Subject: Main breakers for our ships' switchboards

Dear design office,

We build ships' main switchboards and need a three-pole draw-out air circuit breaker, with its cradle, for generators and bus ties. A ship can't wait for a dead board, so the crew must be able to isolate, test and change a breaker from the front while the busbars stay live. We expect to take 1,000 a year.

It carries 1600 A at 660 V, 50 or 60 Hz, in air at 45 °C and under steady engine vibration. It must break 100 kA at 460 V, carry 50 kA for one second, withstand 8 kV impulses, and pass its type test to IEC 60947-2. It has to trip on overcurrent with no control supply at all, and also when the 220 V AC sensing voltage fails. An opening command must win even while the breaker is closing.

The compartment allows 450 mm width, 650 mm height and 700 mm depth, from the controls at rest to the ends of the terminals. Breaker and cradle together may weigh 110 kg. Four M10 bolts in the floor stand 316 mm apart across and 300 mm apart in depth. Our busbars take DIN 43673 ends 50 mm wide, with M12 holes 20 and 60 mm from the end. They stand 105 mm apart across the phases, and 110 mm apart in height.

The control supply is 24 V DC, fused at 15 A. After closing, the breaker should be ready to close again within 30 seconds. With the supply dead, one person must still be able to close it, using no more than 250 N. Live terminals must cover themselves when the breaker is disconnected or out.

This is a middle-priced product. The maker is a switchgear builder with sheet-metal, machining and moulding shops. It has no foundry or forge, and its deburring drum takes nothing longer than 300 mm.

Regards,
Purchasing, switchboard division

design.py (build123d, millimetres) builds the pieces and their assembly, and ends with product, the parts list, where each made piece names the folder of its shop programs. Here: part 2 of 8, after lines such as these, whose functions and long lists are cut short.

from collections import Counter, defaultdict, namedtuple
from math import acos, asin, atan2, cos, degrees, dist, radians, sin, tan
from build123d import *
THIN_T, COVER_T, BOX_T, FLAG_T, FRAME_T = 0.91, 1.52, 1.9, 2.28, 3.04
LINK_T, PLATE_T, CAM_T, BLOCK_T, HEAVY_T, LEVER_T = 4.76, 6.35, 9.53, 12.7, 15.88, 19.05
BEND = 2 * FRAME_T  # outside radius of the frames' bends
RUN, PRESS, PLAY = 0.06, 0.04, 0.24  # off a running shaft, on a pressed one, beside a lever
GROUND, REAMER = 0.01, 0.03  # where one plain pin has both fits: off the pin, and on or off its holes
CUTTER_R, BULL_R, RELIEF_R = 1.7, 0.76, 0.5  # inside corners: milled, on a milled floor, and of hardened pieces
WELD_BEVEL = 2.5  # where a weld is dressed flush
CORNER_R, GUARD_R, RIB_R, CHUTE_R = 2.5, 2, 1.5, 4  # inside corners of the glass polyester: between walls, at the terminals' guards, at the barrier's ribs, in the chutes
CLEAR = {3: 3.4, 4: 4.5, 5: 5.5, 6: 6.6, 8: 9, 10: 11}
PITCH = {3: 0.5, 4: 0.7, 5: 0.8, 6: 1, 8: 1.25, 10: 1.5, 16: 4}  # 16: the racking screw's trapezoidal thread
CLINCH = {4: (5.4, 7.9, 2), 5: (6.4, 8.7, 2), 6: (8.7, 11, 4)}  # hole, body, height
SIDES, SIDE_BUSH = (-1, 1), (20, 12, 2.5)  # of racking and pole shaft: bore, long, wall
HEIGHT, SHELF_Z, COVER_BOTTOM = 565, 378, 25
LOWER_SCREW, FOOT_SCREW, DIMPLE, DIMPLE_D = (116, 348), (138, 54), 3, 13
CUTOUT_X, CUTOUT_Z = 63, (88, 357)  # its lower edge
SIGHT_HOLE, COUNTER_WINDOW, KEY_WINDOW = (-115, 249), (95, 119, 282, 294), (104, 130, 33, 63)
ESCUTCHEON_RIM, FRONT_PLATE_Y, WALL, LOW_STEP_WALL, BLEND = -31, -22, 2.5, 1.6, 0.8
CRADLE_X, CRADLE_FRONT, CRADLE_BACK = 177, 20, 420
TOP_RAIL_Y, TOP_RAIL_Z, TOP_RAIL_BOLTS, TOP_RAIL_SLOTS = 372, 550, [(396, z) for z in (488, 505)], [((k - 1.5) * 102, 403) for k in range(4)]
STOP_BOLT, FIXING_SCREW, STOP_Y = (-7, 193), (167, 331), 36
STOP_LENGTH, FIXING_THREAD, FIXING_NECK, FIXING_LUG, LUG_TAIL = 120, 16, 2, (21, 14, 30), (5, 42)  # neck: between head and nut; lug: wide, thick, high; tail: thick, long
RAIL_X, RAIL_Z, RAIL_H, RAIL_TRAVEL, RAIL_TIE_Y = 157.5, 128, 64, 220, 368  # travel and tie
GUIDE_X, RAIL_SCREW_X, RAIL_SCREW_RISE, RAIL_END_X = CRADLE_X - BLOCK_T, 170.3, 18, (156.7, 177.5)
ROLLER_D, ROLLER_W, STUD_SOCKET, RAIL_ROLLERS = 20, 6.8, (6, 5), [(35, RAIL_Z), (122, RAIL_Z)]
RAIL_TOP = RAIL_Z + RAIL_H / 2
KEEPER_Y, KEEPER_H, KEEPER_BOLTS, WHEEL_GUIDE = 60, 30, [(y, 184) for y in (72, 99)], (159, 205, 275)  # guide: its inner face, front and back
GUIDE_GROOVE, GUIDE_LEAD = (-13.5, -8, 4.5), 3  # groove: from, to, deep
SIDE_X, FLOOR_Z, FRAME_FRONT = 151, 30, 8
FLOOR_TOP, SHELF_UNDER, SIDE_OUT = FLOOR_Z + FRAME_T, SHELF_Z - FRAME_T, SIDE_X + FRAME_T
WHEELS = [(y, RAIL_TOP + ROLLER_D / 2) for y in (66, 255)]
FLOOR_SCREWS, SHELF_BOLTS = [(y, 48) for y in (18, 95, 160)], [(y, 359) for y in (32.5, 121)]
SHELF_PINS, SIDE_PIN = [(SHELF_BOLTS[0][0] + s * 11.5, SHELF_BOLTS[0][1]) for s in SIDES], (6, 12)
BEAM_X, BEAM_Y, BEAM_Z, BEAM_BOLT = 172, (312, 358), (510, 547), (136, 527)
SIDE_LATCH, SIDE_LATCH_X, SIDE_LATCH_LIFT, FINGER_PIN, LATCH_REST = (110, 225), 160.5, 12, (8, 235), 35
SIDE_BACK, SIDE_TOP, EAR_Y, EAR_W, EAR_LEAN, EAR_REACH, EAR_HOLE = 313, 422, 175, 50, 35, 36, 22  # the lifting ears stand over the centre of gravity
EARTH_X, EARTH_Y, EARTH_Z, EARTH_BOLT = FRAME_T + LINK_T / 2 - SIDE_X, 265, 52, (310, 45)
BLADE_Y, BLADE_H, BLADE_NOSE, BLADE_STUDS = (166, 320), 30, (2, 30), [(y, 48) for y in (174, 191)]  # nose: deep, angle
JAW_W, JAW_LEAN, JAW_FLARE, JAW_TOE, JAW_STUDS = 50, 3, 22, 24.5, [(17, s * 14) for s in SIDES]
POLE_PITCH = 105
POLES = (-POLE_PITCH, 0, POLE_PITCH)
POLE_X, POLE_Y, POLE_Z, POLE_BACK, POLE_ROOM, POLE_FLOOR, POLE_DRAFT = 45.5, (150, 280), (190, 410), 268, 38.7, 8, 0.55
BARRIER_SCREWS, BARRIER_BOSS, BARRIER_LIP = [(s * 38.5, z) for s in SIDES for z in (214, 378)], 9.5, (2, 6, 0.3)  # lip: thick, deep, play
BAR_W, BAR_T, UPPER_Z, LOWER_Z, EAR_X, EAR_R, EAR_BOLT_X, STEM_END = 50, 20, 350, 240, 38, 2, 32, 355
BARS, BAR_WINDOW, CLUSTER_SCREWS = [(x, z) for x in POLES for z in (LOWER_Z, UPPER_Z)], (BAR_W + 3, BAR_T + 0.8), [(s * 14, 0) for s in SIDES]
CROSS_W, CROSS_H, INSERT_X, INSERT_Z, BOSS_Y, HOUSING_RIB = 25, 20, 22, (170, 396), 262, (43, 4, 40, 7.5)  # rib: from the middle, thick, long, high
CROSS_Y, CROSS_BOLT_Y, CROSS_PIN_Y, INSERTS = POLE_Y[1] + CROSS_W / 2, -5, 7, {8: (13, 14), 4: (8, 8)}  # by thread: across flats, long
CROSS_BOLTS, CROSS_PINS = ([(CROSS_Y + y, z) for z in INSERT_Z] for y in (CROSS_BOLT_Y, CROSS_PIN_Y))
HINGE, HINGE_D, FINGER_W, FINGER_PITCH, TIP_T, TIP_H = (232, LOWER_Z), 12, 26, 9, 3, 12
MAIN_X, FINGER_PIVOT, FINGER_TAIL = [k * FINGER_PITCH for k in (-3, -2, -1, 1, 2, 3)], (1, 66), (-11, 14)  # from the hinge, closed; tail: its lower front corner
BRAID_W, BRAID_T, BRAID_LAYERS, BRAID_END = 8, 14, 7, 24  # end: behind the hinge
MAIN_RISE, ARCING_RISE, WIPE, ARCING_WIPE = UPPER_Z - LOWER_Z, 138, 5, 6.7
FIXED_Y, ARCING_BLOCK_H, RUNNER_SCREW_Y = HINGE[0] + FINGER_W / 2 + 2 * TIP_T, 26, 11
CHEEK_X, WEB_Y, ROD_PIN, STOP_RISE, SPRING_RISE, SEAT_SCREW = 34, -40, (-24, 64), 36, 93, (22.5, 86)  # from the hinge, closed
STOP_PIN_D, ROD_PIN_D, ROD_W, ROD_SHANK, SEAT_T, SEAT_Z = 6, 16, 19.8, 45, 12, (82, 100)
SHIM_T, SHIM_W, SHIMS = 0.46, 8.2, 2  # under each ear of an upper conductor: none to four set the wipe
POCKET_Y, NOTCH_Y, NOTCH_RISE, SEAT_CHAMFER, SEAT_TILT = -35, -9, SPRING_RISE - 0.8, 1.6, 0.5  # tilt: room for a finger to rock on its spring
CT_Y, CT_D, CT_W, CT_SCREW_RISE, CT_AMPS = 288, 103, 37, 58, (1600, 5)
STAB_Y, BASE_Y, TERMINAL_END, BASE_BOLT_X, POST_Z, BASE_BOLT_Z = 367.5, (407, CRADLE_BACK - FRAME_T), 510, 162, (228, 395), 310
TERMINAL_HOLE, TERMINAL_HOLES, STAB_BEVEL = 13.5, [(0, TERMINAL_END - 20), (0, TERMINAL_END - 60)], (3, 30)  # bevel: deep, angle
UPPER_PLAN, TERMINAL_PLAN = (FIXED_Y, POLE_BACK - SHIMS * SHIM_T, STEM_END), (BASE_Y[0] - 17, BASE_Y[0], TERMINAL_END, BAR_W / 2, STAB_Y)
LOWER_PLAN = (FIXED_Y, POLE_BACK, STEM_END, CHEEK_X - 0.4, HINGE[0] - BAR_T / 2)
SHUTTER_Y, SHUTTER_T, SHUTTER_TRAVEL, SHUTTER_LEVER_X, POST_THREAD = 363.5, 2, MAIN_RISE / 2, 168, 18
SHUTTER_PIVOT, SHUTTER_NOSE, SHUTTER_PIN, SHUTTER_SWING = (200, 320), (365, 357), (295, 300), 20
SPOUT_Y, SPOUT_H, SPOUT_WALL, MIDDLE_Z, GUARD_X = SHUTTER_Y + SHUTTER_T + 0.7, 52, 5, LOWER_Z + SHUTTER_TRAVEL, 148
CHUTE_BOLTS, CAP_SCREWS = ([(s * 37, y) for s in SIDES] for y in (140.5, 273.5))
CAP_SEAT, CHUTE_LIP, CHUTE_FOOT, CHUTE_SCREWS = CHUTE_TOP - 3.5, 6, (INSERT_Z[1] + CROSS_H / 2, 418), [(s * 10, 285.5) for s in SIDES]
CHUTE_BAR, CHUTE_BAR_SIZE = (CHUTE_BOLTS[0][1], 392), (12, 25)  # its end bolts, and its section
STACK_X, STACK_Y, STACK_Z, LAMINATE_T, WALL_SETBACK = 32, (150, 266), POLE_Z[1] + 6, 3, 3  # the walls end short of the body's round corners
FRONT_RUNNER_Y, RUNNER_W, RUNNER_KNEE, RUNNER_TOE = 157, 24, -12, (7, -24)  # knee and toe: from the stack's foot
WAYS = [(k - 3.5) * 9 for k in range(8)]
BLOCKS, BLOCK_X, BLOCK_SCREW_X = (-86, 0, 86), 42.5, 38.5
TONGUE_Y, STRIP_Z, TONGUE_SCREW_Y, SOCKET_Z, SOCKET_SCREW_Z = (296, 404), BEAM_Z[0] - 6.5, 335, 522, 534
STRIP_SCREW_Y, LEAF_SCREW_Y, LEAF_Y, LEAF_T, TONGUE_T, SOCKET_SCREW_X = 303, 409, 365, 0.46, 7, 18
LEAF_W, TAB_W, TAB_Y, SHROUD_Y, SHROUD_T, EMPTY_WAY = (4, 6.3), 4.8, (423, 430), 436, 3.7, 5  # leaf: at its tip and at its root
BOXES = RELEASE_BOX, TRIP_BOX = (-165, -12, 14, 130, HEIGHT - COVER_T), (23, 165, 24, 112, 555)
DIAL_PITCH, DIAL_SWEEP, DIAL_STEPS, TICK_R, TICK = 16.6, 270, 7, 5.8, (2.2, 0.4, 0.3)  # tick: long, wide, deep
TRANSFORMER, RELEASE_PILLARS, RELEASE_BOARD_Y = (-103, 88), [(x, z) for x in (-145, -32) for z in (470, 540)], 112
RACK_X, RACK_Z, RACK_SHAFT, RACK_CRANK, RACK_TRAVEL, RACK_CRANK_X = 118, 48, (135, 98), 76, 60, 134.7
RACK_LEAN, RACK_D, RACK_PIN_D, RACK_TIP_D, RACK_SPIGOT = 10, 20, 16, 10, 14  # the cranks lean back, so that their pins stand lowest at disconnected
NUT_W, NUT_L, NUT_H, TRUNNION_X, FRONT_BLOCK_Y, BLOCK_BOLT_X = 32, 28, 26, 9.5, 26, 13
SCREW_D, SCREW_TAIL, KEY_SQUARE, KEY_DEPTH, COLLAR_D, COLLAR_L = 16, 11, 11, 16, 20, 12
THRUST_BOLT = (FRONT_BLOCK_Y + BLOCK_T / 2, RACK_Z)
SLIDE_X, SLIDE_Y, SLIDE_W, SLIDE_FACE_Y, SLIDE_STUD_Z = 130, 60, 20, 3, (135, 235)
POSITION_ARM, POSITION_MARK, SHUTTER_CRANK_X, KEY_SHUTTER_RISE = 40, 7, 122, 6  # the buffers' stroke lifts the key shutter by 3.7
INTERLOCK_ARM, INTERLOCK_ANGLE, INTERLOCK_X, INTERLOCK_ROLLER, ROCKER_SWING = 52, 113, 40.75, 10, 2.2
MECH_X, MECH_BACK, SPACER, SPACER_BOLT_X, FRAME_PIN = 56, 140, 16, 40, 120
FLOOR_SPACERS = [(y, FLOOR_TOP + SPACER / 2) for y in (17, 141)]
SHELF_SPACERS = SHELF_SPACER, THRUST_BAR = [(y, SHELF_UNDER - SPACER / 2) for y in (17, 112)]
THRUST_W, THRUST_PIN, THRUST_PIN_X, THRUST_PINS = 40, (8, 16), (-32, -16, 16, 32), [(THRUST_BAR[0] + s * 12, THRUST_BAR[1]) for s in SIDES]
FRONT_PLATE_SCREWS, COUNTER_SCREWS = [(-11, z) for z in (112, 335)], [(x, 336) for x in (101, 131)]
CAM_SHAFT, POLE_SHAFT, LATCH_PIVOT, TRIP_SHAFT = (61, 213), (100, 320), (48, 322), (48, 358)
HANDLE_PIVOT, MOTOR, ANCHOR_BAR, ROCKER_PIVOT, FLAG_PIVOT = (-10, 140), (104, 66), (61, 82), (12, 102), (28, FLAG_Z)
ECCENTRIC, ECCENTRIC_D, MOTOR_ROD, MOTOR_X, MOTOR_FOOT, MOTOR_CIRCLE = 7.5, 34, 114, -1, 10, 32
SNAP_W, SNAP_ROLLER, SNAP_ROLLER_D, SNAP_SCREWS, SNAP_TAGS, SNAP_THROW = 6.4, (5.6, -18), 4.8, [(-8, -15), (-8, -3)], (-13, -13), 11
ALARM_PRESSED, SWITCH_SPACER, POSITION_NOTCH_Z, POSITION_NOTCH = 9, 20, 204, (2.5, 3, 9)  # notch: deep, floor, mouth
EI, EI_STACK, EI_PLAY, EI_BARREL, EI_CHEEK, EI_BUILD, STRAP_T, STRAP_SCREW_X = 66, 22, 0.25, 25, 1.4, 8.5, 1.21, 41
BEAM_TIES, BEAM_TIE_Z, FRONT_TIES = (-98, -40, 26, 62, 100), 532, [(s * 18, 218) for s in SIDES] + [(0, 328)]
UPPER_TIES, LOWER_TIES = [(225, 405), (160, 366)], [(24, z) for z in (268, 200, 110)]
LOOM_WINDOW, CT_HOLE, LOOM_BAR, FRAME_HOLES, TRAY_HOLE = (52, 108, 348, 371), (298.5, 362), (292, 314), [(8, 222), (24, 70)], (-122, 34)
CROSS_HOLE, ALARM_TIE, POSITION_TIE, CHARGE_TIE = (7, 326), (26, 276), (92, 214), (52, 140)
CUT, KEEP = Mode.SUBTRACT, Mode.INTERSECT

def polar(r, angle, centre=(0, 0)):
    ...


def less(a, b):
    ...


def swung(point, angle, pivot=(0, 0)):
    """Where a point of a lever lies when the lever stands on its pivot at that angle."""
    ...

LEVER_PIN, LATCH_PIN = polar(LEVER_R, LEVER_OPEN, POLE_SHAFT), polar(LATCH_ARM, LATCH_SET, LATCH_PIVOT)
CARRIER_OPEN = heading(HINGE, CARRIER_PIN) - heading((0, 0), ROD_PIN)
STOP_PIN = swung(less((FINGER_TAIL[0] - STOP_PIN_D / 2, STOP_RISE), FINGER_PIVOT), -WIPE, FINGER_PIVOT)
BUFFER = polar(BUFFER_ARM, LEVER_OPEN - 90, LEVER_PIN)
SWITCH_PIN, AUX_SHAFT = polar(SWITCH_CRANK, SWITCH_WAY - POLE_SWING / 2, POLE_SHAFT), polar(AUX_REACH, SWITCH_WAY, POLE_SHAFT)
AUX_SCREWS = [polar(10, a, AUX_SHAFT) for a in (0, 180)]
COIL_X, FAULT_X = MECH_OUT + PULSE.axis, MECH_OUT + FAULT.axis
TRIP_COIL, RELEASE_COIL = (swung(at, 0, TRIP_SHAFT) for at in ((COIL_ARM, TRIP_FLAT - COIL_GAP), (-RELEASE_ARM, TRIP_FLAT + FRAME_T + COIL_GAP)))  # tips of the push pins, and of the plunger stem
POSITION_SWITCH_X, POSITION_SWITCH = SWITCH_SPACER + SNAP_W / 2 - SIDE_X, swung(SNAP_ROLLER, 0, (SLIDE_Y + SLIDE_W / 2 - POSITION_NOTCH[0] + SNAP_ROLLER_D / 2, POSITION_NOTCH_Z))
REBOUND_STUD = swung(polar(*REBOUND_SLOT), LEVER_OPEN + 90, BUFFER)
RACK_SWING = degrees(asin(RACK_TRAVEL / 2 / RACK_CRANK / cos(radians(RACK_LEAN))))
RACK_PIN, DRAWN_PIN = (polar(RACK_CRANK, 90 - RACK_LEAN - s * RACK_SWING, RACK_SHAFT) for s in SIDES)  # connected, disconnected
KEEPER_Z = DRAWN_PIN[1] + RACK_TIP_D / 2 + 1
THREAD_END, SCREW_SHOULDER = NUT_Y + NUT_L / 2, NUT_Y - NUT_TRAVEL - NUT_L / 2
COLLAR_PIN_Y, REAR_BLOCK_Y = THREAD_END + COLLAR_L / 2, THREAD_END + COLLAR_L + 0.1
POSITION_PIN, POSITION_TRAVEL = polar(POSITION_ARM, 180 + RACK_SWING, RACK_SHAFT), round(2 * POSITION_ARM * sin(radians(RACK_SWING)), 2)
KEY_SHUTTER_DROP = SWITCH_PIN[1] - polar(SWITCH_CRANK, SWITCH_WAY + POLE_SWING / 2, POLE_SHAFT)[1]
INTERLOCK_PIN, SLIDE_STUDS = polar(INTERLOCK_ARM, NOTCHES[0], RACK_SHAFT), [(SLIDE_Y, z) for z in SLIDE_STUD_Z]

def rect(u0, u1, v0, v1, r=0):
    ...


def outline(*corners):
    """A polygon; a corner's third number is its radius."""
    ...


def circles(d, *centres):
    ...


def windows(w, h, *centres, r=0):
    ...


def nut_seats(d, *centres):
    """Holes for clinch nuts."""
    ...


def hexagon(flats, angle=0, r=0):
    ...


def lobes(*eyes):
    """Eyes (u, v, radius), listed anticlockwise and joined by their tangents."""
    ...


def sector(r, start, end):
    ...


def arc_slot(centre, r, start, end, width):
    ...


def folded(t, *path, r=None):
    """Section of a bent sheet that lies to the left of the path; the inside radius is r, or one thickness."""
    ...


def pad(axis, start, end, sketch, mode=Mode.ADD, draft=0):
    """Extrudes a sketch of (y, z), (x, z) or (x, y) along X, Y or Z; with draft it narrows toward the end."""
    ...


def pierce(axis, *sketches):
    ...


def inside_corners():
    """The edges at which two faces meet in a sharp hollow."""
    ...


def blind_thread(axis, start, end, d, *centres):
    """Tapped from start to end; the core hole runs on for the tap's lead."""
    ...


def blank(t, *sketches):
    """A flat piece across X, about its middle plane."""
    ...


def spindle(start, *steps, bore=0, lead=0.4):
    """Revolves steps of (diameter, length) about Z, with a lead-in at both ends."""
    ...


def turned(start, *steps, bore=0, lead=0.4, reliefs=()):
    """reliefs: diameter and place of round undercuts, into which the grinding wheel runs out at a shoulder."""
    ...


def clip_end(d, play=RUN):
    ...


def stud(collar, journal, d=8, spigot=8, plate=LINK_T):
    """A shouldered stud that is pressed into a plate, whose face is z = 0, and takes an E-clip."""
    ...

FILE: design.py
def make_guide_bar():
    """Its inner face is x = 0, its middle z = 0."""
    with BuildPart() as p:
        pad("X", 0, BLOCK_T, outline((0, -27), (40, -27, 10), (60, -15, 10), (136, -15, 5), (136, 15, 5), (60, 15, 10), (40, 27, 10), (0, 27)))
        pierce("X", circles(10, *[(y, 0) for y, _ in RAIL_ROLLERS]))
        blind_thread("Y", 0, 14, 6, *[(RAIL_SCREW_X - GUIDE_X, s * RAIL_SCREW_RISE) for s in SIDES])
    return p.part


def make_stop_block():
    """Takes a fixing screw's 10 kN into the cradle's side, along its ledge."""
    with BuildPart() as p:
        pad("Y", 0, STOP_LENGTH, windows(SPACER, SPACER))
        blind_thread("Y", 0, FIXING_THREAD, 8, (FIXING_SCREW[0] + SPACER / 2 - CRADLE_X, 0))
    return p.part


def make_keeper():
    """Stands in the way of the racking pin's tip, so that the rails move only with the breaker racked to disconnected."""
    with BuildPart() as p:
        blank(PLATE_T, rect(KEEPER_Y, RACK_PIN[0] - RACK_TIP_D / 2 - 0.6, KEEPER_Z, KEEPER_Z + KEEPER_H, 1))
        pierce("X", circles(6, *KEEPER_BOLTS))
    return p.part


def make_wheel_guide():
    """Holds the rear wheel on its rail while the clusters are forced home; the groove passes the stud's head. x = 0 is the cradle's side, z = 0 its running face."""
    inner, front, back = WHEEL_GUIDE
    half = (back - front) / 2
    with BuildPart() as p:
        pad("X", inner - CRADLE_X, 0, outline((GUIDE_LEAD - half, 0), (half - GUIDE_LEAD, 0), (half, GUIDE_LEAD), (half, SPACER), (-half, SPACER), (-half, GUIDE_LEAD)))
        pierce("Y", rect(*GUIDE_GROOVE, -1))
    return p.part


def make_rail(bevel=WELD_BEVEL):
    """Its front edge is bevelled for the end plate's welds, which are dressed flush between cover and guide bar."""
    pin, bottom = RACK_PIN[0], RAIL_Z - RAIL_H / 2
    with BuildPart() as p:
        blank(PLATE_T, outline((0, bottom), (380, bottom, 5), (380, RAIL_TOP, 5), (pin + 27, RAIL_TOP, 3), (pin + 18, 184, 3), (pin - 18, 184, 3), (pin - 27, RAIL_TOP, 3), (0, RAIL_TOP)))
        pierce("X", lobes(*[(pin, z, RACK_PIN_D / 2 + 0.1) for z in (DRAWN_PIN[1] - 1, 190)]))  # fork for the racking pin
        r, z = ROLLER_D / 2 + 0.15, RAIL_Z - 0.15
        pierce("X", lobes((RAIL_ROLLERS[0][0], z, r), (RAIL_ROLLERS[1][0] + RAIL_TRAVEL, z, r)), circles(CLEAR[8], (RAIL_TIE_Y, RAIL_Z)))
        if bevel:
            chamfer(p.edges().filter_by(Axis.Z).group_by(Axis.Y)[0], bevel)
    return p.part


def make_rail_end():
    with BuildPart() as p:
        pad("Y", -LINK_T, 0, rect(*[x - RAIL_SCREW_X for x in RAIL_END_X], 3 - RAIL_H / 2, RAIL_H / 2 - 3, 1))
        pierce("Y", circles(CLEAR[6], *[(0, s * RAIL_SCREW_RISE) for s in SIDES]))
    return p.part


def make_rail_tie():
    with BuildPart() as p:
        spindle(-RAIL_X, (16, 2 * RAIL_X), lead=0)
        for s in SIDES:
            blind_thread("Z", s * RAIL_X, s * (RAIL_X - 18), 8)
    return p.part


def make_roller():
    return turned(0, (ROLLER_D, ROLLER_W), bore=12, lead=0.2)


def roller_stud(washer, *shank):
    """Its flat head is the roller's flange, and has a hexagon socket; z = 0 is the shoulder."""
    journal = washer + ROLLER_W + 0.3
    with BuildPart() as p:
        spindle(-sum(length for _, length in shank), *shank, (12 - RUN, journal), (27, 2.5))
        pad("Z", journal + 2.5, journal + 2.5 - STUD_SOCKET[1], hexagon(STUD_SOCKET[0]), CUT)
        pad("Z", journal, journal + 1 - STUD_SOCKET[1], circles(STUD_SOCKET[0]), CUT)  # room for the broach's chips
    return p.part


def make_rail_stud():
    return roller_stud(0, (10, 9), (7.7, 3))


def make_wheel_stud():
    return roller_stud(3, (10, 13))


def make_earth_leaf():
    """One side of the jaw, drawn as it sits on the blade, which it presses with 100 N; x = 0 is the blade's middle."""
    rise, r = EARTH_Z - FRAME_T, 3
    crown = LINK_T / 2 - (r + BOX_T) * (cos(radians(JAW_FLARE - JAW_LEAN) / 2) / cos(radians(JAW_FLARE + JAW_LEAN) / 2) - 1), rise
    with BuildPart() as p:
        pad("Y", -JAW_W / 2, JAW_W / 2, folded(BOX_T, polar(12, 90 - JAW_FLARE, crown), crown, (crown[0] + rise * tan(radians(JAW_LEAN)), 0), (JAW_TOE, 0), r=r))
        pierce("Z", circles(CLEAR[6], *JAW_STUDS))
    return p.part


def make_leaf_clamp():
    with BuildPart() as p:
        pad("Z", 0, FLAG_T, rect(10.3, JAW_TOE, -JAW_W / 2, JAW_W / 2, 2))
        pierce("Z", circles(CLEAR[6], *JAW_STUDS))
    return p.part


def make_earth_blade(bevelled=True):
    """143 mm2 for 30 kA through 1 s; it stays in the jaw from connected to disconnected."""
    (deep, angle), nose = BLADE_NOSE, BLADE_Y[1]
    with BuildPart() as p:
        blank(LINK_T, rect(*BLADE_Y, EARTH_Z - BLADE_H / 2, EARTH_Z + BLADE_H / 2))
        if bevelled:
            pierce("Z", *[outline((s * (LINK_T / 2 - deep), nose), (s * LINK_T / 2, nose - deep / tan(radians(angle))), (s * LINK_T / 2, nose)) for s in SIDES])
        pierce("X", circles(CLEAR[6], *BLADE_STUDS))
    return p.part


def make_terminal_base():
    """Each stab lies in a spout of its own, and the shut shutter's windows before blind pockets; the spouts' walls stiffen the plate against the fault's forces."""
    (front, back), reach, side = BASE_Y, SPOUT_H / 2 + SPOUT_WALL, GUARD_X + 3
    columns = [(SPOUT_WALL - side, -(POLE_PITCH + SPOUT_WALL) / 2), ((SPOUT_WALL - POLE_PITCH) / 2, (POLE_PITCH - SPOUT_WALL) / 2), ((POLE_PITCH + SPOUT_WALL) / 2, side - SPOUT_WALL)]
    rows = [*[(z - SPOUT_H / 2, z + SPOUT_H / 2) for z in (LOWER_Z, UPPER_Z)], (LOWER_Z + reach, UPPER_Z - reach)]
    with BuildPart() as p:
        pad("Y", front, back, rect(-172, 172, 190, 410, 6), draft=1)
        pad("Y", front, SPOUT_Y, rect(-side, side, LOWER_Z - reach, UPPER_Z + reach, 6), draft=0.6)
        for column in columns:
            for row in rows:
                pad("Y", SPOUT_Y, front, rect(*column, *row, CORNER_R + 1), CUT, draft=0.6)
        fillet(inside_corners(), CORNER_R)
        pad("Y", back, back + 60, windows(6, 190, *[(s * POLE_PITCH / 2, MIDDLE_Z) for s in SIDES], r=2.5), draft=1)  # phase barriers
        pad("Y", back, back + 24, windows(4, 190, *[(s * GUARD_X, MIDDLE_Z) for s in SIDES], r=1.5), draft=1)  # guards between the outer screws and the cradle
        pad("Y", back, back + 20, windows(2 * GUARD_X, 8, (0, MIDDLE_Z)), draft=1)
        fillet(inside_corners(), GUARD_R)
        pad("Y", front, back, windows(*BAR_WINDOW, *BARS, r=1), CUT, draft=1)
        pad("Y", back, front, circles(CLEAR[6], *[(x + s * EAR_BOLT_X, z) for x, z in BARS for s in SIDES], *[(s * BASE_BOLT_X, z) for s in SIDES for z in (*POST_Z, BASE_BOLT_Z)]), CUT, draft=-0.6)
    return p.part


def bar_plan(front, back, end, *head):
    """A conductor seen from above, with the ears by which it is bolted to its wall; head: half width and tip of what goes on before them."""
    right = [*([head, (head[0], front, CUTTER_R)] if head else []), (EAR_X, front), (EAR_X, back, EAR_R), (BAR_W / 2, back, CUTTER_R), (BAR_W / 2, end)]
    return outline(*right, *[(-x, *rest) for x, *rest in right[::-1]])


def eared_bar(front, back, *rest):
    pad("Z", -BAR_T / 2, BAR_T / 2, bar_plan(front, back, *rest))
    blind_thread("Y", back, front + 2 * PITCH[6], 6, *[(s * EAR_BOLT_X, 0) for s in SIDES])


def make_terminal():
    deep, angle = STAB_BEVEL
    with BuildPart() as p:
        eared_bar(*TERMINAL_PLAN)
        pierce("X", *[outline((STAB_Y, s * (BAR_T / 2 - deep)), (STAB_Y + deep / tan(radians(angle)), s * BAR_T / 2), (STAB_Y, s * BAR_T / 2)) for s in SIDES])
        pierce("Z", circles(TERMINAL_HOLE, *TERMINAL_HOLES))  # bar end 50, DIN 43673
    return p.part


def make_shutter():
    """Falls by half the stabs' pitch."""
    with BuildPart() as p:
        pad("Y", SHUTTER_Y, SHUTTER_Y + SHUTTER_T, rect(-176, 176, POST_Z[0] - 11, POST_Z[1] + SHUTTER_TRAVEL + 12, 4))
        pierce("Y", windows(58, SPOUT_H + 2, *BARS, r=3), windows(12, 70, *[(s * (SHUTTER_LEVER_X - 2), SHUTTER_NOSE[1] - 30) for s in SIDES], r=1.25))
        pierce("Y", *[lobes((s * BASE_BOLT_X, z, 4.2), (s * BASE_BOLT_X, z + SHUTTER_TRAVEL - 0.2, 4.2)) for s in SIDES for z in POST_Z])
    return p.part


def make_shutter_post():
    reach = BASE_Y[0] - SHUTTER_Y - SHUTTER_T - PLAY
    with BuildPart() as p:
        spindle(-POST_THREAD, (6, POST_THREAD), (15, reach), (8 - RUN, SHUTTER_T + 2 * PLAY), *clip_end(8))
        pad("Z", -POST_THREAD, 70, hexagon(10, 30), KEEP)
    return p.part


def make_shutter_lever():
    nose, rest = less(SHUTTER_NOSE, SHUTTER_PIVOT), SHUTTER_PIN[1] + 5 - SHUTTER_PIVOT[1]
    with BuildPart() as p:
        blank(FRAME_T, circles(20), outline((0, -2), (37, -0.5), (68, rest, 20), (108, rest, 5), (140, nose[1] - 11), (140, nose[1] - 3), (37, 16), (0, 10)),
              lobes((130, nose[1] - 11, 5), (*nose, 5)))
        pierce("X", circles(8))
    return p.part


def make_shutter_stud():
    return stud(CRADLE_X - SHUTTER_LEVER_X - FRAME_T - PLAY, FRAME_T + 2 * PLAY, spigot=6, plate=FRAME_T)


def make_shutter_rest():
    """Carries the lever while the breaker is out."""
    return turned(-FRAME_T, (6 + PRESS, FRAME_T), (10, CRADLE_X - SHUTTER_LEVER_X + 2))


def make_shutter_pin():
    return turned(-FRAME_T, (6 + PRESS, FRAME_T), (10, 19))


def make_control_socket():
    """Carries eight leaves between barriers, which run on under a roof past their tabs; inserts take its screws."""
    top, back = TOP_RAIL_Z - BEND - 1, BASE_Y[1]
    with BuildPart() as p:
        pad("Z", SOCKET_Z, top, rect(-BLOCK_X, BLOCK_X, 398, back + 5, 2), draft=1)
        pad("Z", SOCKET_Z, top, rect(-BLOCK_X, BLOCK_X, back, back + 5), CUT)
        pad("Z", SOCKET_Z, SOCKET_Z + SHROUD_T, rect(2 - BLOCK_X, BLOCK_X - 2, back - 4, SHROUD_Y, 2), draft=1)
        pad("Z", SOCKET_Z, SOCKET_Z + 1.4, windows(6.4, 24, *[(x, SHROUD_Y - 6) for x in WAYS], r=0.8), CUT, draft=1)  # room for the receptacles
        pad("Z", SOCKET_Z, SOCKET_Z - 5, windows(2.4, SHROUD_Y - 400, *[(x + 4.5, (SHROUD_Y + 398) / 2) for x in (WAYS[0] - 9, *WAYS)], r=0.8), draft=1)
        for left, right in ((-38.5, -24), (-12, 12), (24, 38.5)):
            pad("Z", top, SOCKET_Z + TONGUE_T + 2, rect(left, right, 402, back - 4, 2), CUT, draft=2)
        pad("Z", top, SOCKET_Z + TONGUE_T + 2, rect(-30, 30, 402.5, 406), CUT, draft=2)
        pad("Z", SOCKET_Z, SOCKET_Z + TONGUE_T, circles(4, *[(x, LEAF_SCREW_Y) for x in WAYS]), CUT)
        pad("Y", back, back - 8, circles(5, *[(s * SOCKET_SCREW_X, SOCKET_SCREW_Z) for s in SIDES]), CUT)
    return p.part


def make_control_leaf():
    """Drawn as it sits on its strip; its rear end is a tab 4.8 x 0.5, IEC 61210."""
    low, (tip, root), (shoulder, end) = STRIP_Z + THIN_T, LEAF_W, TAB_Y
    right = [(tip / 2, LEAF_Y - 10), (tip / 2, LEAF_Y + 4), (root / 2, 393), (root / 2, shoulder), (TAB_W / 2, shoulder), (TAB_W / 2, end - 0.8), (TAB_W / 2 - 0.8, end)]
    with BuildPart() as p:
        blank(root, folded(LEAF_T, (LEAF_Y - 8, low + 4), (LEAF_Y - 1.5, low), (LEAF_Y + 1.5, low), (396, SOCKET_Z - LEAF_T), (end, SOCKET_Z - LEAF_T), r=2))
        pad("Z", STRIP_Z, SOCKET_Z + 1, outline(*right, *[(-x, y) for x, y in right[::-1]]), KEEP)
        pierce("Z", circles(CLEAR[3], (0, LEAF_SCREW_Y)), circles(1.4, (0, end - 3.2)))
    return p.part


def make_control_tongue():
    """Carries eight strips between ribs, each screwed to an insert; its nose leads the leaves up, and the ribs' points gather them from 2.5 to either side."""
    (front, back), bottom, top = TONGUE_Y, STRIP_Z - TONGUE_T, BEAM_Z[0]
    with BuildPart() as p:
        pad("Z", bottom, STRIP_Z, rect(-BLOCK_X, BLOCK_X, front, back + 8, 2), draft=1)
        pierce("X", outline((back + 8, STRIP_Z - 4), (back + 8, STRIP_Z), (back + 1, STRIP_Z)))
        for x in WAYS[:-1]:
            pad("Z", STRIP_Z, top, Pos(x + 4.5, 0) * outline((-1.1, front + 0.5, 0.5), (1.1, front + 0.5, 0.5), (1.1, back - 4), (0, back + 4, 0.55), (-1.1, back - 4)), draft=0.6)
        for s in SIDES:
            inner, outer = s * (WAYS[-1] + 3.4), s * (BLOCK_X - 0.2)
            pad("Z", STRIP_Z, top, outline((inner, front + 0.5, 0.5), (outer, front + 0.5, 2), (outer, back, 2), (inner + 2 * s, back, 1), (inner, back - 8)), draft=0.6)
        pad("Z", bottom, STRIP_Z, circles(4, *[(x, STRIP_SCREW_Y) for x in WAYS]), CUT)
        pad("Z", bottom, top, circles(CLEAR[4], *[(s * BLOCK_SCREW_X, TONGUE_SCREW_Y) for s in SIDES]), CUT, draft=-0.6)
    return p.part


def make_control_strip():
    with BuildPart() as p:
        pad("Z", STRIP_Z, STRIP_Z + THIN_T, rect(-3.3, 3.3, TONGUE_Y[0] + 2, TONGUE_Y[1], 1))
        pierce("Z", circles(CLEAR[3], (0, STRIP_SCREW_Y)))
    return p.part


# Breaker frame and racking gear

def bridges(places, upright=False):
    """Pairs of slots for cable ties."""
    return windows(*((3, 6) if upright else (6, 3)), *[polar(s * 4, 0 if upright else 90, at) for at in places for s in SIDES], r=1)


def snap_screws(pivot, angle):
    return [swung(at, angle, pivot) for at in SNAP_SCREWS]


def side_plate():
    """The right-hand form, without the openings for the looms. Its lifting ear leans out, so that a shackle has room beside the arc chute."""
    front, back, root = COVER_T + BEND + 2, BEAM_Y[0] - BEND - 2, (SIDE_OUT, SIDE_TOP + 4)
    eye = polar(EAR_REACH, 90 - EAR_LEAN, root)
    with BuildPart() as p:
        pad("X", SIDE_X, SIDE_OUT, outline(
            (front, FLOOR_Z, 2), (200, FLOOR_Z, 10), (SIDE_BACK, 155, 10), (SIDE_BACK, 410, 5), (back, 425, 5), (back, 538, 1), (back - 4, 538, 2), (284, 505, 10), (284, 450, 20),
            (255, SIDE_TOP, 20), (132, SIDE_TOP, 6), (132, SHELF_UNDER, 2), (front, SHELF_UNDER, 2)))
        pad("Y", EAR_Y - EAR_W / 2, EAR_Y + EAR_W / 2, folded(FRAME_T, (SIDE_OUT, SIDE_TOP), root, eye))
        with BuildSketch(Plane((eye[0], EAR_Y, eye[1]), (0, 1, 0), (-cos(radians(EAR_LEAN)), 0, sin(radians(EAR_LEAN))))) as ear:
            Circle(EAR_W / 2)
        extrude(amount=FRAME_T)
        extrude(ear.workplanes[0] * circles(EAR_HOLE), amount=FRAME_T, mode=CUT)
        pierce("X", rect(CT_Y - 2, SIDE_BACK + 5, LOWER_Z - 26, LOWER_Z + 26, 3))
        pad("Z", 40, 326, folded(FRAME_T, (131, COVER_T), (SIDE_OUT, COVER_T), (SIDE_OUT, front + 1)))
        pad("Z", BEAM_BOLT[1] - 9, BEAM_BOLT[1] + 9, folded(FRAME_T, (SIDE_OUT, back - 1), (SIDE_OUT, BEAM_Y[0]), (126, BEAM_Y[0])))
        pierce("X", circles(CLEAR[5], *FLOOR_SCREWS), circles(CLEAR[6], *SHELF_BOLTS, CHUTE_BAR), circles(CLEAR[8], *CROSS_BOLTS), circles(10.2, *WHEELS), circles(25, RACK_SHAFT, POLE_SHAFT), circles(8, BUFFER),
               circles(6, SIDE_LATCH, polar(LATCH_REST, 180, SIDE_LATCH), SHUTTER_PIN, *SLIDE_STUDS), arc_slot(RACK_SHAFT, RACK_CRANK, 90 - RACK_LEAN - RACK_SWING, 90 - RACK_LEAN + RACK_SWING, RACK_PIN_D + 3),
               circles(22, LEVER_PIN), circles(SIDE_PIN[0], *SHELF_PINS, *CROSS_PINS))
        pad("Y", 0, 10, circles(4, FOOT_SCREW), CUT)
        pad("Y", back, BEAM_Y[0], nut_seats(6, BEAM_BOLT), CUT)
        pierce("X", bridges(UPPER_TIES[1:]), windows(6.3, LAMINATE_T + 0.3, LOOM_BAR))
    return p.part


def make_side_plate_right():
    with BuildPart() as p:
        add(side_plate())
        pierce("X", circles(18, CT_HOLE), circles(CLEAR[5], THRUST_BOLT))
    return p.part


def make_side_plate_left():
    with BuildPart() as p:
        mirror(side_plate(), Plane.YZ)
        pierce("X", rect(*LOOM_WINDOW, 10), bridges([UPPER_TIES[0], POSITION_TIE]), bridges(LOWER_TIES, True), circles(CLEAR[4], *AUX_SCREWS),
               circles(8, REBOUND_STUD), circles(6, *BLADE_STUDS), circles(3, *snap_screws(POSITION_SWITCH, 180)))
    return p.part


def block_bolts():
    return [(RACK_X + s * BLOCK_BOLT_X, y + BLOCK_T / 2) for y in (FRONT_BLOCK_Y, REAR_BLOCK_Y) for s in SIDES]


def mechanism_bolts():
    return [(s * SPACER_BOLT_X, y) for s in SIDES for y, _ in FLOOR_SPACERS] + [(MOTOR_X + HEAVY_T / 2, MOTOR[0] + s * MOTOR_FOOT) for s in SIDES]


def transformer_screws():
    return [(TRANSFORMER[0] + s * STRAP_SCREW_X, TRANSFORMER[1]) for s in SIDES]


def make_floor():
    with BuildPart() as p:
        pad("Y", FRAME_FRONT, 199, folded(FRAME_T, (-SIDE_X, 58), (-SIDE_X, FLOOR_Z), (SIDE_X, FLOOR_Z), (SIDE_X, 58)))
        pierce("X", nut_seats(5, *FLOOR_SCREWS))
        pad("X", RACK_X, SIDE_X, circles(CLEAR[5], THRUST_BOLT), CUT)
        pad("X", -SIDE_X, 0, circles(CLEAR[6], *BLADE_STUDS), CUT)
        pierce("Z", circles(CLEAR[6], *block_bolts(), *mechanism_bolts()))
    return p.part


def make_shelf():
    face = COVER_T + DIMPLE
    with BuildPart() as p:
        pad("Y", 13, 132, folded(FRAME_T, (SIDE_X, 349), (SIDE_X, SHELF_Z), (-SIDE_X, SHELF_Z), (-SIDE_X, 349)))
        pad("Z", SHELF_UNDER, SHELF_Z, rect(-CUTOUT_X, CUTOUT_X, face, 14))
        for s in SIDES:
            pad("X", s * 95, s * 140, folded(FRAME_T, (14, SHELF_Z), (face, SHELF_Z), (face, 330)))
        pierce("X", nut_seats(6, *SHELF_BOLTS), circles(SIDE_PIN[0], *SHELF_PINS))
        pierce("Z", circles(THRUST_PIN[0], *[(x, THRUST_BAR[0]) for x in THRUST_PIN_X]))
        pierce("Z", circles(20, TRAY_HOLE), rect(-SIDE_OUT - BEND, 2 * BEND - SIDE_X, *LOOM_WINDOW[:2], 3))
        pierce("Y", nut_seats(5, *[(s * LOWER_SCREW[0], LOWER_SCREW[1]) for s in SIDES]), circles(CLEAR[3], *COUNTER_SCREWS))
        pierce("Z", circles(CLEAR[6], *[(0, y) for y, _ in SHELF_SPACERS]), nut_seats(5, *tray_screws(RELEASE_BOX), *tray_screws(TRIP_BOX)), circles(8, (-COIL_X, RELEASE_COIL[0])),
               circles(CLINCH[4][1] + 2, *transformer_screws()))
    return p.part


def make_cross_member():
    """Takes the poles' thrust, 3.5 kN from the springs, on a bolt and a pin at each end; the upper one's threads hold the chutes' feet."""
    with BuildPart() as p:
        Box(2 * SIDE_X, CROSS_W, CROSS_H)
        pierce("Y", circles(CLEAR[8], *[(x + s * INSERT_X, 0) for x in POLES for s in SIDES]))
        blind_thread("Z", CROSS_H / 2, CROSS_H / 2 - 9, 5, *[(pole + x, y - CROSS_Y) for pole in POLES for x, y in CHUTE_SCREWS])
        for s in SIDES:
            blind_thread("X", s * SIDE_X, s * (SIDE_X - 15), 8, (CROSS_BOLT_Y, 0))
            pad("X", s * SIDE_X, s * (SIDE_X - SIDE_PIN[1]), circles(SIDE_PIN[0], (CROSS_PIN_Y, 0)), CUT)
    return p.part


def make_chute_bar():
    """The chutes' fronts are bolted down to it."""
    (y, _), (_, high), top = CHUTE_BAR, CHUTE_BAR_SIZE, POLE_Z[1]
    with BuildPart() as p:
        blank(2 * SIDE_X, windows(*CHUTE_BAR_SIZE, (y, top - high / 2)))
        blind_thread("Z", top, top - 9, 6, *[(pole + x, y) for pole in POLES for x, _ in CHUTE_BOLTS])
        for s in SIDES:
            blind_thread("X", s * SIDE_X, s * (SIDE_X - 9), 6, CHUTE_BAR)
    return p.part


def make_top_beam():
    (front, back), (bottom, top) = BEAM_Y, BEAM_Z
    with BuildPart() as p:
        pad("X", -BEAM_X, BEAM_X, folded(FLAG_T, (back, top), (front, top), (front, bottom), (TONGUE_SCREW_Y + 10, bottom)))
        pierce("Y", circles(CLEAR[6], *[(s * BEAM_BOLT[0], BEAM_BOLT[1]) for s in SIDES]), bridges([(x, BEAM_TIE_Z) for x in BEAM_TIES]))
        pad("Z", bottom, bottom + FLAG_T, nut_seats(4, *[(x + s * BLOCK_SCREW_X, TONGUE_SCREW_Y) for x in BLOCKS for s in SIDES]), CUT)
    return p.part


def lug_plan():
    (wide, thick, _), (tail, long) = FIXING_LUG, LUG_TAIL
    return outline((0, -thick), (wide, -thick, 1), (wide, 0), (tail, 0, CUTTER_R), (tail, long, 1), (0, long))


def make_fixing_lug():
    """Screwed to the cradle's stop block when connected. A fault of 100 kA pushes the breaker out with 26 kN: the two lugs hold 20 of them, wheels and racking gear the rest."""
    with BuildPart() as p:
        pad("Z", -FIXING_LUG[2] / 2, FIXING_LUG[2] / 2, lug_plan())
        pierce("Y", circles(10, (FIXING_SCREW[0] - SIDE_OUT, 0)))
    return p.part


def make_side_latch():
    """Its tooth meets the cradle's stop bolt beyond the disconnected position."""
    with BuildPart() as p:
        blank(LINK_T, outline((10, -10, 9), (10, 11, 9), (-80, 15, 10), (-94, 32, 4), (-109, 32, 4), (-109, -14, 5), (-62, -14, 4), (-49.5, -37, 1), (-44, -37, 2), (-15, -10, 10)))
        pierce("X", circles(8), circles(6, less(FINGER_PIN, SIDE_LATCH)), arc_slot((0, 0), LATCH_REST, 180.2, 179.8 + SIDE_LATCH_LIFT, 6.3))
    return p.part


def make_side_latch_stud():
    return stud(SIDE_LATCH_X - SIDE_OUT - PLAY, LINK_T + 2 * PLAY, spigot=6, plate=FRAME_T)


def make_side_latch_rest():
    return turned(-FRAME_T, (6 + PRESS, FRAME_T), (10, SIDE_LATCH_X - SIDE_OUT - PLAY), (6, LINK_T + 2))


def make_finger_pin():
    return turned(-LINK_T, (6 + PRESS, LINK_T), (8, 8.5), (14, 2))


def racking_block(bore, right=19, heel=0):
    foot = FLOOR_TOP - RACK_Z
    pad("Y", 0, BLOCK_T, outline((-19, foot), (right, foot, heel), (right, 14, 8), (-19, 14, 8)))
    pierce("Y", circles(bore))
    blind_thread("Z", foot, foot + 12, 6, *[(s * BLOCK_BOLT_X, BLOCK_T / 2) for s in SIDES])


def make_front_block():
    """Bolted to the side plate too, which takes the screw's 2.5 kN as the clusters are forced home."""
    side = SIDE_X - FRAME_T - RACK_X
    with BuildPart() as p:
        racking_block(SCREW_D, side, FRAME_T + 1)
        blind_thread("X", side, side - 8, 5, (BLOCK_T / 2, 0))
    return p.part

def make_rear_block():
    with BuildPart() as p:
        racking_block(SCREW_TAIL)
    return p.part


def make_stop_collar():
    """Stops the nut at connected, so that the key's full torque stays within the screw."""
    with BuildPart() as p:
        spindle(-COLLAR_L / 2, (COLLAR_D, COLLAR_L), bore=SCREW_TAIL)
        pierce("Y", circles(5))
    return p.part


def make_racking_screw():
    """Tr16 x 4 along z, counted as y is; the shoulder stops the nut at disconnected."""
    neck, collar, relief = FRAME_FRONT + KEY_DEPTH, FRONT_BLOCK_Y + BLOCK_T + 0.1, 1.5 * PITCH[SCREW_D]
    with BuildPart() as p:
        spindle(neck, (SCREW_D - RUN, collar - neck), (COLLAR_D, SCREW_SHOULDER - collar), (SCREW_TAIL, relief), (SCREW_D, THREAD_END - SCREW_SHOULDER - relief), (SCREW_TAIL - RUN, COLLAR_L + BLOCK_T))
        pierce("Y", circles(5, (0, COLLAR_PIN_Y)))
        pad("Z", FRAME_FRONT, neck + 1, windows(KEY_SQUARE, KEY_SQUARE, r=1))  # square for the racking key
    return p.part


def make_racking_nut():
    with BuildPart() as p:
        Box(NUT_W, NUT_L, NUT_H)
        pierce("Y", circles(SCREW_D))
        for s in SIDES:
            pad("X", s * NUT_W / 2, s * (TRUNNION_X - 0.5), circles(8), CUT)
    return p.part


def make_racking_shaft():
    return turned(-SIDE_OUT - 2, (RACK_D - RUN, 2 * SIDE_OUT + 4), lead=0)


def racking_lever(crank, fork):
    drop, pin = RACK_SHAFT[1] - RACK_Z, polar(RACK_CRANK, 90 - RACK_LEAN)
    with BuildPart() as p:
        if crank:
            blank(CAM_T, lobes((0, 0, 18), (*pin, 13)))
            pierce("X", circles(RACK_SPIGOT, pin))
        if fork:
            blank(CAM_T, lobes((0, 0, 18), (0, -30, 13)), rect(-13, 13, -drop - 9, -30, 3))
            pierce("X", lobes((0, 1 - drop, 4.1), (0, -2 * drop, 4.1)))
        pierce("X", circles(RACK_D))
    return p.part


def weld_bevel(side, bevel):
    """Round the racking shaft, on the side that faces its bush."""
    if bevel:
        chamfer(edges().sort_by_distance((side * CAM_T / 2, 0, 0)).filter_by(GeomType.CIRCLE)[0], bevel)


def make_racking_bell_crank(bevel=WELD_BEVEL):
    with BuildPart() as p:
        add(racking_lever(True, True))
        weld_bevel(1, bevel)
    return p.part


def make_racking_crank(bevel=WELD_BEVEL):
    """Its short arm lifts the position flag."""
    with BuildPart() as p:
        add(racking_lever(True, False))
        blank(CAM_T, lobes((0, 0, 12), (-POSITION_ARM, 0, 7)))
        pierce("X", circles(RACK_D), circles(4, (-POSITION_ARM, 0)))
        weld_bevel(-1, bevel)
    return p.part


def make_racking_fork():
    return racking_lever(False, True)


def make_racking_pin():
    """Lies in the rail's fork; its tip reaches behind the cradle's keeper."""
    return turned(0, (RACK_SPIGOT - RUN, CAM_T), (RACK_PIN_D, 19.7), (RACK_TIP_D, 11.9))


# Position flag and racking interlocks

def slider(face, rise, fall, *cheek):
    """The right-hand form of a plate that rises and falls on two studs, and has a face behind the lower cover."""
    pad("Z", *face, folded(BOX_T, (101, SLIDE_FACE_Y), (SLIDE_X, SLIDE_FACE_Y), (SLIDE_X, 18)))
    for sketch in cheek:
        pad("X", SLIDE_X - BOX_T, SLIDE_X, sketch)
    pierce("X", *[lobes((y, z + fall, 4.1), (y, z - rise, 4.1)) for y, z in SLIDE_STUDS])


def position_marks():
    """One, two or three strokes stand in the sight hole: connected, test, disconnected."""
    x, z = SIGHT_HOLE
    return [(x + 4 * k - 2 * field, z - field * POSITION_TRAVEL / 2) for field in range(3) for k in range(field + 1)]


def make_position_flag():
    """Two notches in its back edge let the interlock switch make the closing circuit at connected and at test."""
    deep, floor, mouth = POSITION_NOTCH
    (y, z), front, back = POSITION_PIN, SLIDE_Y - SLIDE_W / 2, SLIDE_Y + SLIDE_W / 2
    with BuildPart() as right:
        slider((SIGHT_HOLE[1] - POSITION_TRAVEL - 13, SIGHT_HOLE[1] + 13), POSITION_TRAVEL, 0, outline(
            (18, 224), (front, 224, 5), (front, z - 7, 5), (y + 6, z - 7, 3), (y + 6, z + 9, 3), (back, z + 16, 5), (back, 246, 5), (18, 246)))
        pierce("X", lobes((RACK_SHAFT[0] - POSITION_ARM - 1, z, 2.1), (y + 1, z, 2.1)))
        for at in (POSITION_NOTCH_Z, POSITION_NOTCH_Z - POSITION_TRAVEL / 2):
            pierce("X", outline((back, at - mouth / 2), (back, at + mouth / 2), (back - deep, at + floor / 2), (back - deep, at - floor / 2)))
    with BuildPart() as p:
        mirror(right.part, Plane.YZ)
        pad("Y", SLIDE_FACE_Y, SLIDE_FACE_Y + TICK[2], windows(TICK[1], POSITION_MARK, *position_marks()), CUT)
    return p.part


def make_key_shutter():
    """Hangs on a crank of the pole shaft, and falls before the racking screw's square when the breaker closes; its open hook lets it rest on a key that was left in."""
    (y, z), front, back, edge = SWITCH_PIN, SLIDE_Y - SLIDE_W / 2, SLIDE_Y + SLIDE_W / 2, KEY_WINDOW[3]
    with BuildPart() as p:
        slider((edge, 110), KEY_SHUTTER_RISE, KEY_SHUTTER_DROP, outline(
            (18, 90), (back, 90, 10), (back, z - 50), (y - 4, z - 40), (y - 4, z + 2, 1.5), (y + 16, z + 2, 1), (y + 16, z + 10, 5), (front, z + 10, 10), (front, 110, 5), (18, 110)))
    return p.part


def make_slide_stud():
    return stud(SIDE_X - SLIDE_X - PLAY, BOX_T + 2 * PLAY, spigot=6, plate=FRAME_T)


def make_interlock_crank():
    with BuildPart() as p:
        blank(PLATE_T, lobes((0, 0, 15), (INTERLOCK_ARM, 0, 7.5)))
        pierce("X", circles(RACK_D), circles(8, (INTERLOCK_ARM, 0)))
    return p.part


def make_interlock_roller():
    """Turns in its crank, and runs on the trip rocker's tail."""
    return turned(-6, (INTERLOCK_ROLLER, 6), (8 - RUN, PLATE_T + 2 * PLAY), *clip_end(8))


# Poles

def housing_inserts():
    """Thread and place of each."""
    return [*[(8, (s * INSERT_X, z)) for s in SIDES for z in INSERT_Z], (4, (0, LOWER_Z + CT_SCREW_RISE))]


def make_pole_housing():
    """Pressed round its inserts. The ribs on its back lengthen the creepage from the conductors' screws to the side plates."""
    (front, back), (bottom, top), (x, thick, long, high) = POLE_Y, POLE_Z, HOUSING_RIB
    with BuildPart() as p:
        pad("Y", back, front, rect(-POLE_X, POLE_X, bottom, top, 2), draft=POLE_DRAFT)
        pad("Y", POLE_BACK, front, rect(-POLE_ROOM, POLE_ROOM, bottom + POLE_FLOOR, top + 20, CORNER_R + 0.5), CUT, draft=-POLE_DRAFT)
        pad("Y", front, POLE_BACK, circles(BARRIER_BOSS, *BARRIER_SCREWS), draft=-POLE_DRAFT)
        fillet(inside_corners().filter_by_position(Axis.Y, front, BOSS_Y), CORNER_R + 0.5)
        pad("Y", POLE_BACK, BOSS_Y, circles(19, *[(s * INSERT_X, INSERT_Z[1]) for s in SIDES]), draft=1)
        pad("Y", back, BOSS_Y, rect(-35, 35, INSERT_Z[0] - 12, bottom + 6, 4), draft=1)
        fillet(inside_corners(), CORNER_R)
        fillet(p.edges().group_by(Axis.Y)[0], BLEND)  # the rim clears the roots of the barrier's lips
        pad("Y", front, front + 14, circles(2.8, *BARRIER_SCREWS), CUT)
        pad("Y", back, back + high, windows(thick, long, *[(s * x, z) for s in SIDES for z in (LOWER_Z, UPPER_Z)], r=1.5), draft=1)
        pad("Y", POLE_BACK, back, windows(*BAR_WINDOW, (0, LOWER_Z), (0, UPPER_Z), r=1), CUT, draft=1)
        pad("Y", back, POLE_BACK, circles(CLEAR[6], *[(s * EAR_BOLT_X, z) for s in SIDES for z in (LOWER_Z, UPPER_Z)]), CUT, draft=-0.6)
        for d, at in housing_inserts():
            add(on_y(back, at, 1) * insert_blank(d), mode=CUT)
    return p.part


def insert_blank(d):
    """Hexagon bar, which can't turn in the moulding, with a groove against pulling out; z = 0 is its face."""
    flats, length = INSERTS[d]
    with BuildPart() as p:
        pad("Z", -length, 0, hexagon(flats))
        revolve(Plane.XZ * rect(flats / 2 - 0.8, flats, 2.5 - length, -length / 2), Axis.Z, mode=CUT)
    return p.part


def moulded_in_insert(d):
    with BuildPart() as p:
        add(insert_blank(d))
        pierce("Z", circles(d))
    return p.part


def make_housing_insert():
    return moulded_in_insert(8)


def make_ct_insert():
    return moulded_in_insert(4)


def stem(plan):
    eared_bar(*plan)
    blind_thread("Y", STEM_END, STEM_END - 12, 4, *CLUSTER_SCREWS)


def make_upper_conductor():
    with BuildPart() as p:
        stem(UPPER_PLAN)
    return p.part


def make_contact_shim():
    """Slipped under a conductor's ear while that screw is out, which then holds it captive; each one adds its thickness to the wipe."""
    with BuildPart() as p:
        pad("Y", -SHIM_T, 0, windows(SHIM_W, BAR_T, r=0.5))
        pierce("Y", circles(6.2))
    return p.part


def make_lower_conductor():
    y, r = HINGE[0], BAR_T / 2
    with BuildPart() as p:
        stem(LOWER_PLAN)
        pad("X", -EAR_X, EAR_X, lobes((y, 0, r), (STEM_END, 0, r)), KEEP)
        pierce("X", circles(HINGE_D - REAMER, (y, 0)))
    return p.part


def make_arcing_block():
    with BuildPart() as p:
        pad("Z", 0, ARCING_BLOCK_H, rect(-10, 10, 0, 16))
        blind_thread("Z", ARCING_BLOCK_H, ARCING_BLOCK_H - 12, 5, (0, RUNNER_SCREW_Y))
    return p.part


def make_arc_runner():
    with BuildPart() as p:
        blank(RUNNER_W, folded(BOX_T, (-1, 95), (-1, 0), (16, 0)))
        pierce("Z", circles(CLEAR[5], (0, RUNNER_SCREW_Y)))
    return p.part


def contact_tip(width):
    with BuildPart() as p:
        pad("Y", 0, TIP_T, windows(width, TIP_H, r=0.5))
    return p.part


def make_fixed_main_tip():
    return contact_tip(60)


def make_fixed_arcing_tip():
    return contact_tip(16)


def make_main_tip():
    return contact_tip(PLATE_T)


def make_arcing_tip():
    return contact_tip(PLATE_T)


def finger(wipe, *head):
    """Its tail, which takes the braid, is longer than its head: a fault current's loop presses the tip shut with more than the 380 N that part it at 220 kA peak."""
    (front, low), (_, pivot), h = FINGER_TAIL, FINGER_PIVOT, FINGER_W / 2
    tail = [swung(less(at, FINGER_PIVOT), wipe - WIPE, FINGER_PIVOT) + at[2:] for at in ((front, pivot), (front, low), (front + 17, low, 3))]
    with BuildPart() as p:
        blank(PLATE_T, outline(*tail, (h, pivot - 10, 20), *head, (-h, MAIN_RISE - 4, 5), (-h, SPRING_RISE - 8)))
        pierce("X", circles(HINGE_D + REAMER, FINGER_PIVOT), rect(-h - 1, NOTCH_Y + SEAT_TILT, NOTCH_RISE - 5, NOTCH_RISE + 5))
    return p.part


def make_main_finger():
    """Bears on the fixed tip with 97 N."""
    return finger(WIPE, (FINGER_W / 2, MAIN_RISE + 9, 2), (-2, MAIN_RISE + 9, 5))


def make_arcing_finger():
    """Its tail is set back, so that it makes before the main fingers and breaks after them."""
    return finger(ARCING_WIPE, (FINGER_W / 2, ARCING_RISE + 8, 2), (-2, ARCING_RISE + 26, 2), (-8, ARCING_RISE + 22, 2), (-3, ARCING_RISE - 6, 20))


def make_finger_braid():
    """Hangs from the open finger's tail in a loop round the hinge, which is its origin, and ends under the lower conductor; both ends are resistance-brazed."""
    lean, start = CARRIER_OPEN - WIPE, swung(swung(less(FINGER_TAIL, FINGER_PIVOT), -WIPE, FINGER_PIVOT), CARRIER_OPEN)
    r = (start[1] + BAR_T / 2) / (1 + cos(radians(lean)))
    centre = polar(r, lean - 90, start)
    with BuildPart() as p:
        blank(BRAID_W, Pos(*centre) * sector(r + BRAID_T, 90 + lean, 270))
        pierce("X", circles(2 * r, centre))
        for s in SIDES:  # this end is pressed solid, to the finger's thickness
            pad("X", s * PLATE_T / 2, s * BRAID_W, Pos(*centre) * sector(r + 2 * BRAID_T, 85 + lean, 105 + lean), CUT)
        blank(BRAID_W, rect(centre[0], BRAID_END, -BAR_T / 2 - BRAID_T, -BAR_T / 2))
        for k in range(1, BRAID_LAYERS):  # between the ends the layers lie loose
            out = k * BRAID_T / BRAID_LAYERS
            loop = Pos(*centre) * (sector(r + out + 0.1, 110 + lean, 270) - circles(2 * (r + out - 0.1)))
            pierce("X", loop, rect(centre[0], BRAID_END - 16, -BAR_T / 2 - out - 0.1, 0.1 - BAR_T / 2 - out))
    return p.part


def make_contact_carrier():
    outer, root, top = CHEEK_X + FRAME_T, WEB_Y + BEND + 1, SEAT_Z[1]
    with BuildPart() as p:
        pad("Z", -12, top, folded(FRAME_T, (-outer, 16), (-outer, WEB_Y), (outer, WEB_Y), (outer, 16)))
        pad("X", -outer, outer, outline((WEB_Y, 45), (root, 45), (-9, -12, 8), (14, -12, 10), (14, 78, 10), (-12, top, 4), (WEB_Y, top)), KEEP)
        pierce("X", circles(HINGE_D + REAMER), circles(HINGE_D - REAMER, FINGER_PIVOT), circles(ROD_PIN_D - REAMER, ROD_PIN), circles(STOP_PIN_D, STOP_PIN))
        pierce("Y", rect(-5.1, 5.1, ROD_PIN[1] - 13, SEAT_Z[0]), circles(CLEAR[3], *[(s * SEAT_SCREW[0], SEAT_SCREW[1]) for s in SIDES]))
    return p.part


def make_spring_seat():
    """Bridges the carrier's web under the 1100 N of seven springs."""
    with BuildPart() as p:
        pad("Y", WEB_Y + FRAME_T, WEB_Y + FRAME_T + SEAT_T, rect(-33, 33, *SEAT_Z))
        chamfer(p.edges().filter_by(Axis.Z).group_by(Axis.Y)[0], SEAT_CHAMFER)
        pad("Y", POCKET_Y, 0, circles(8.3, *[(x, SPRING_RISE) for x in (0, *MAIN_X)]), CUT)
        pierce("Y", circles(3, *[(s * SEAT_SCREW[0], SEAT_SCREW[1]) for s in SIDES]))
    return p.part
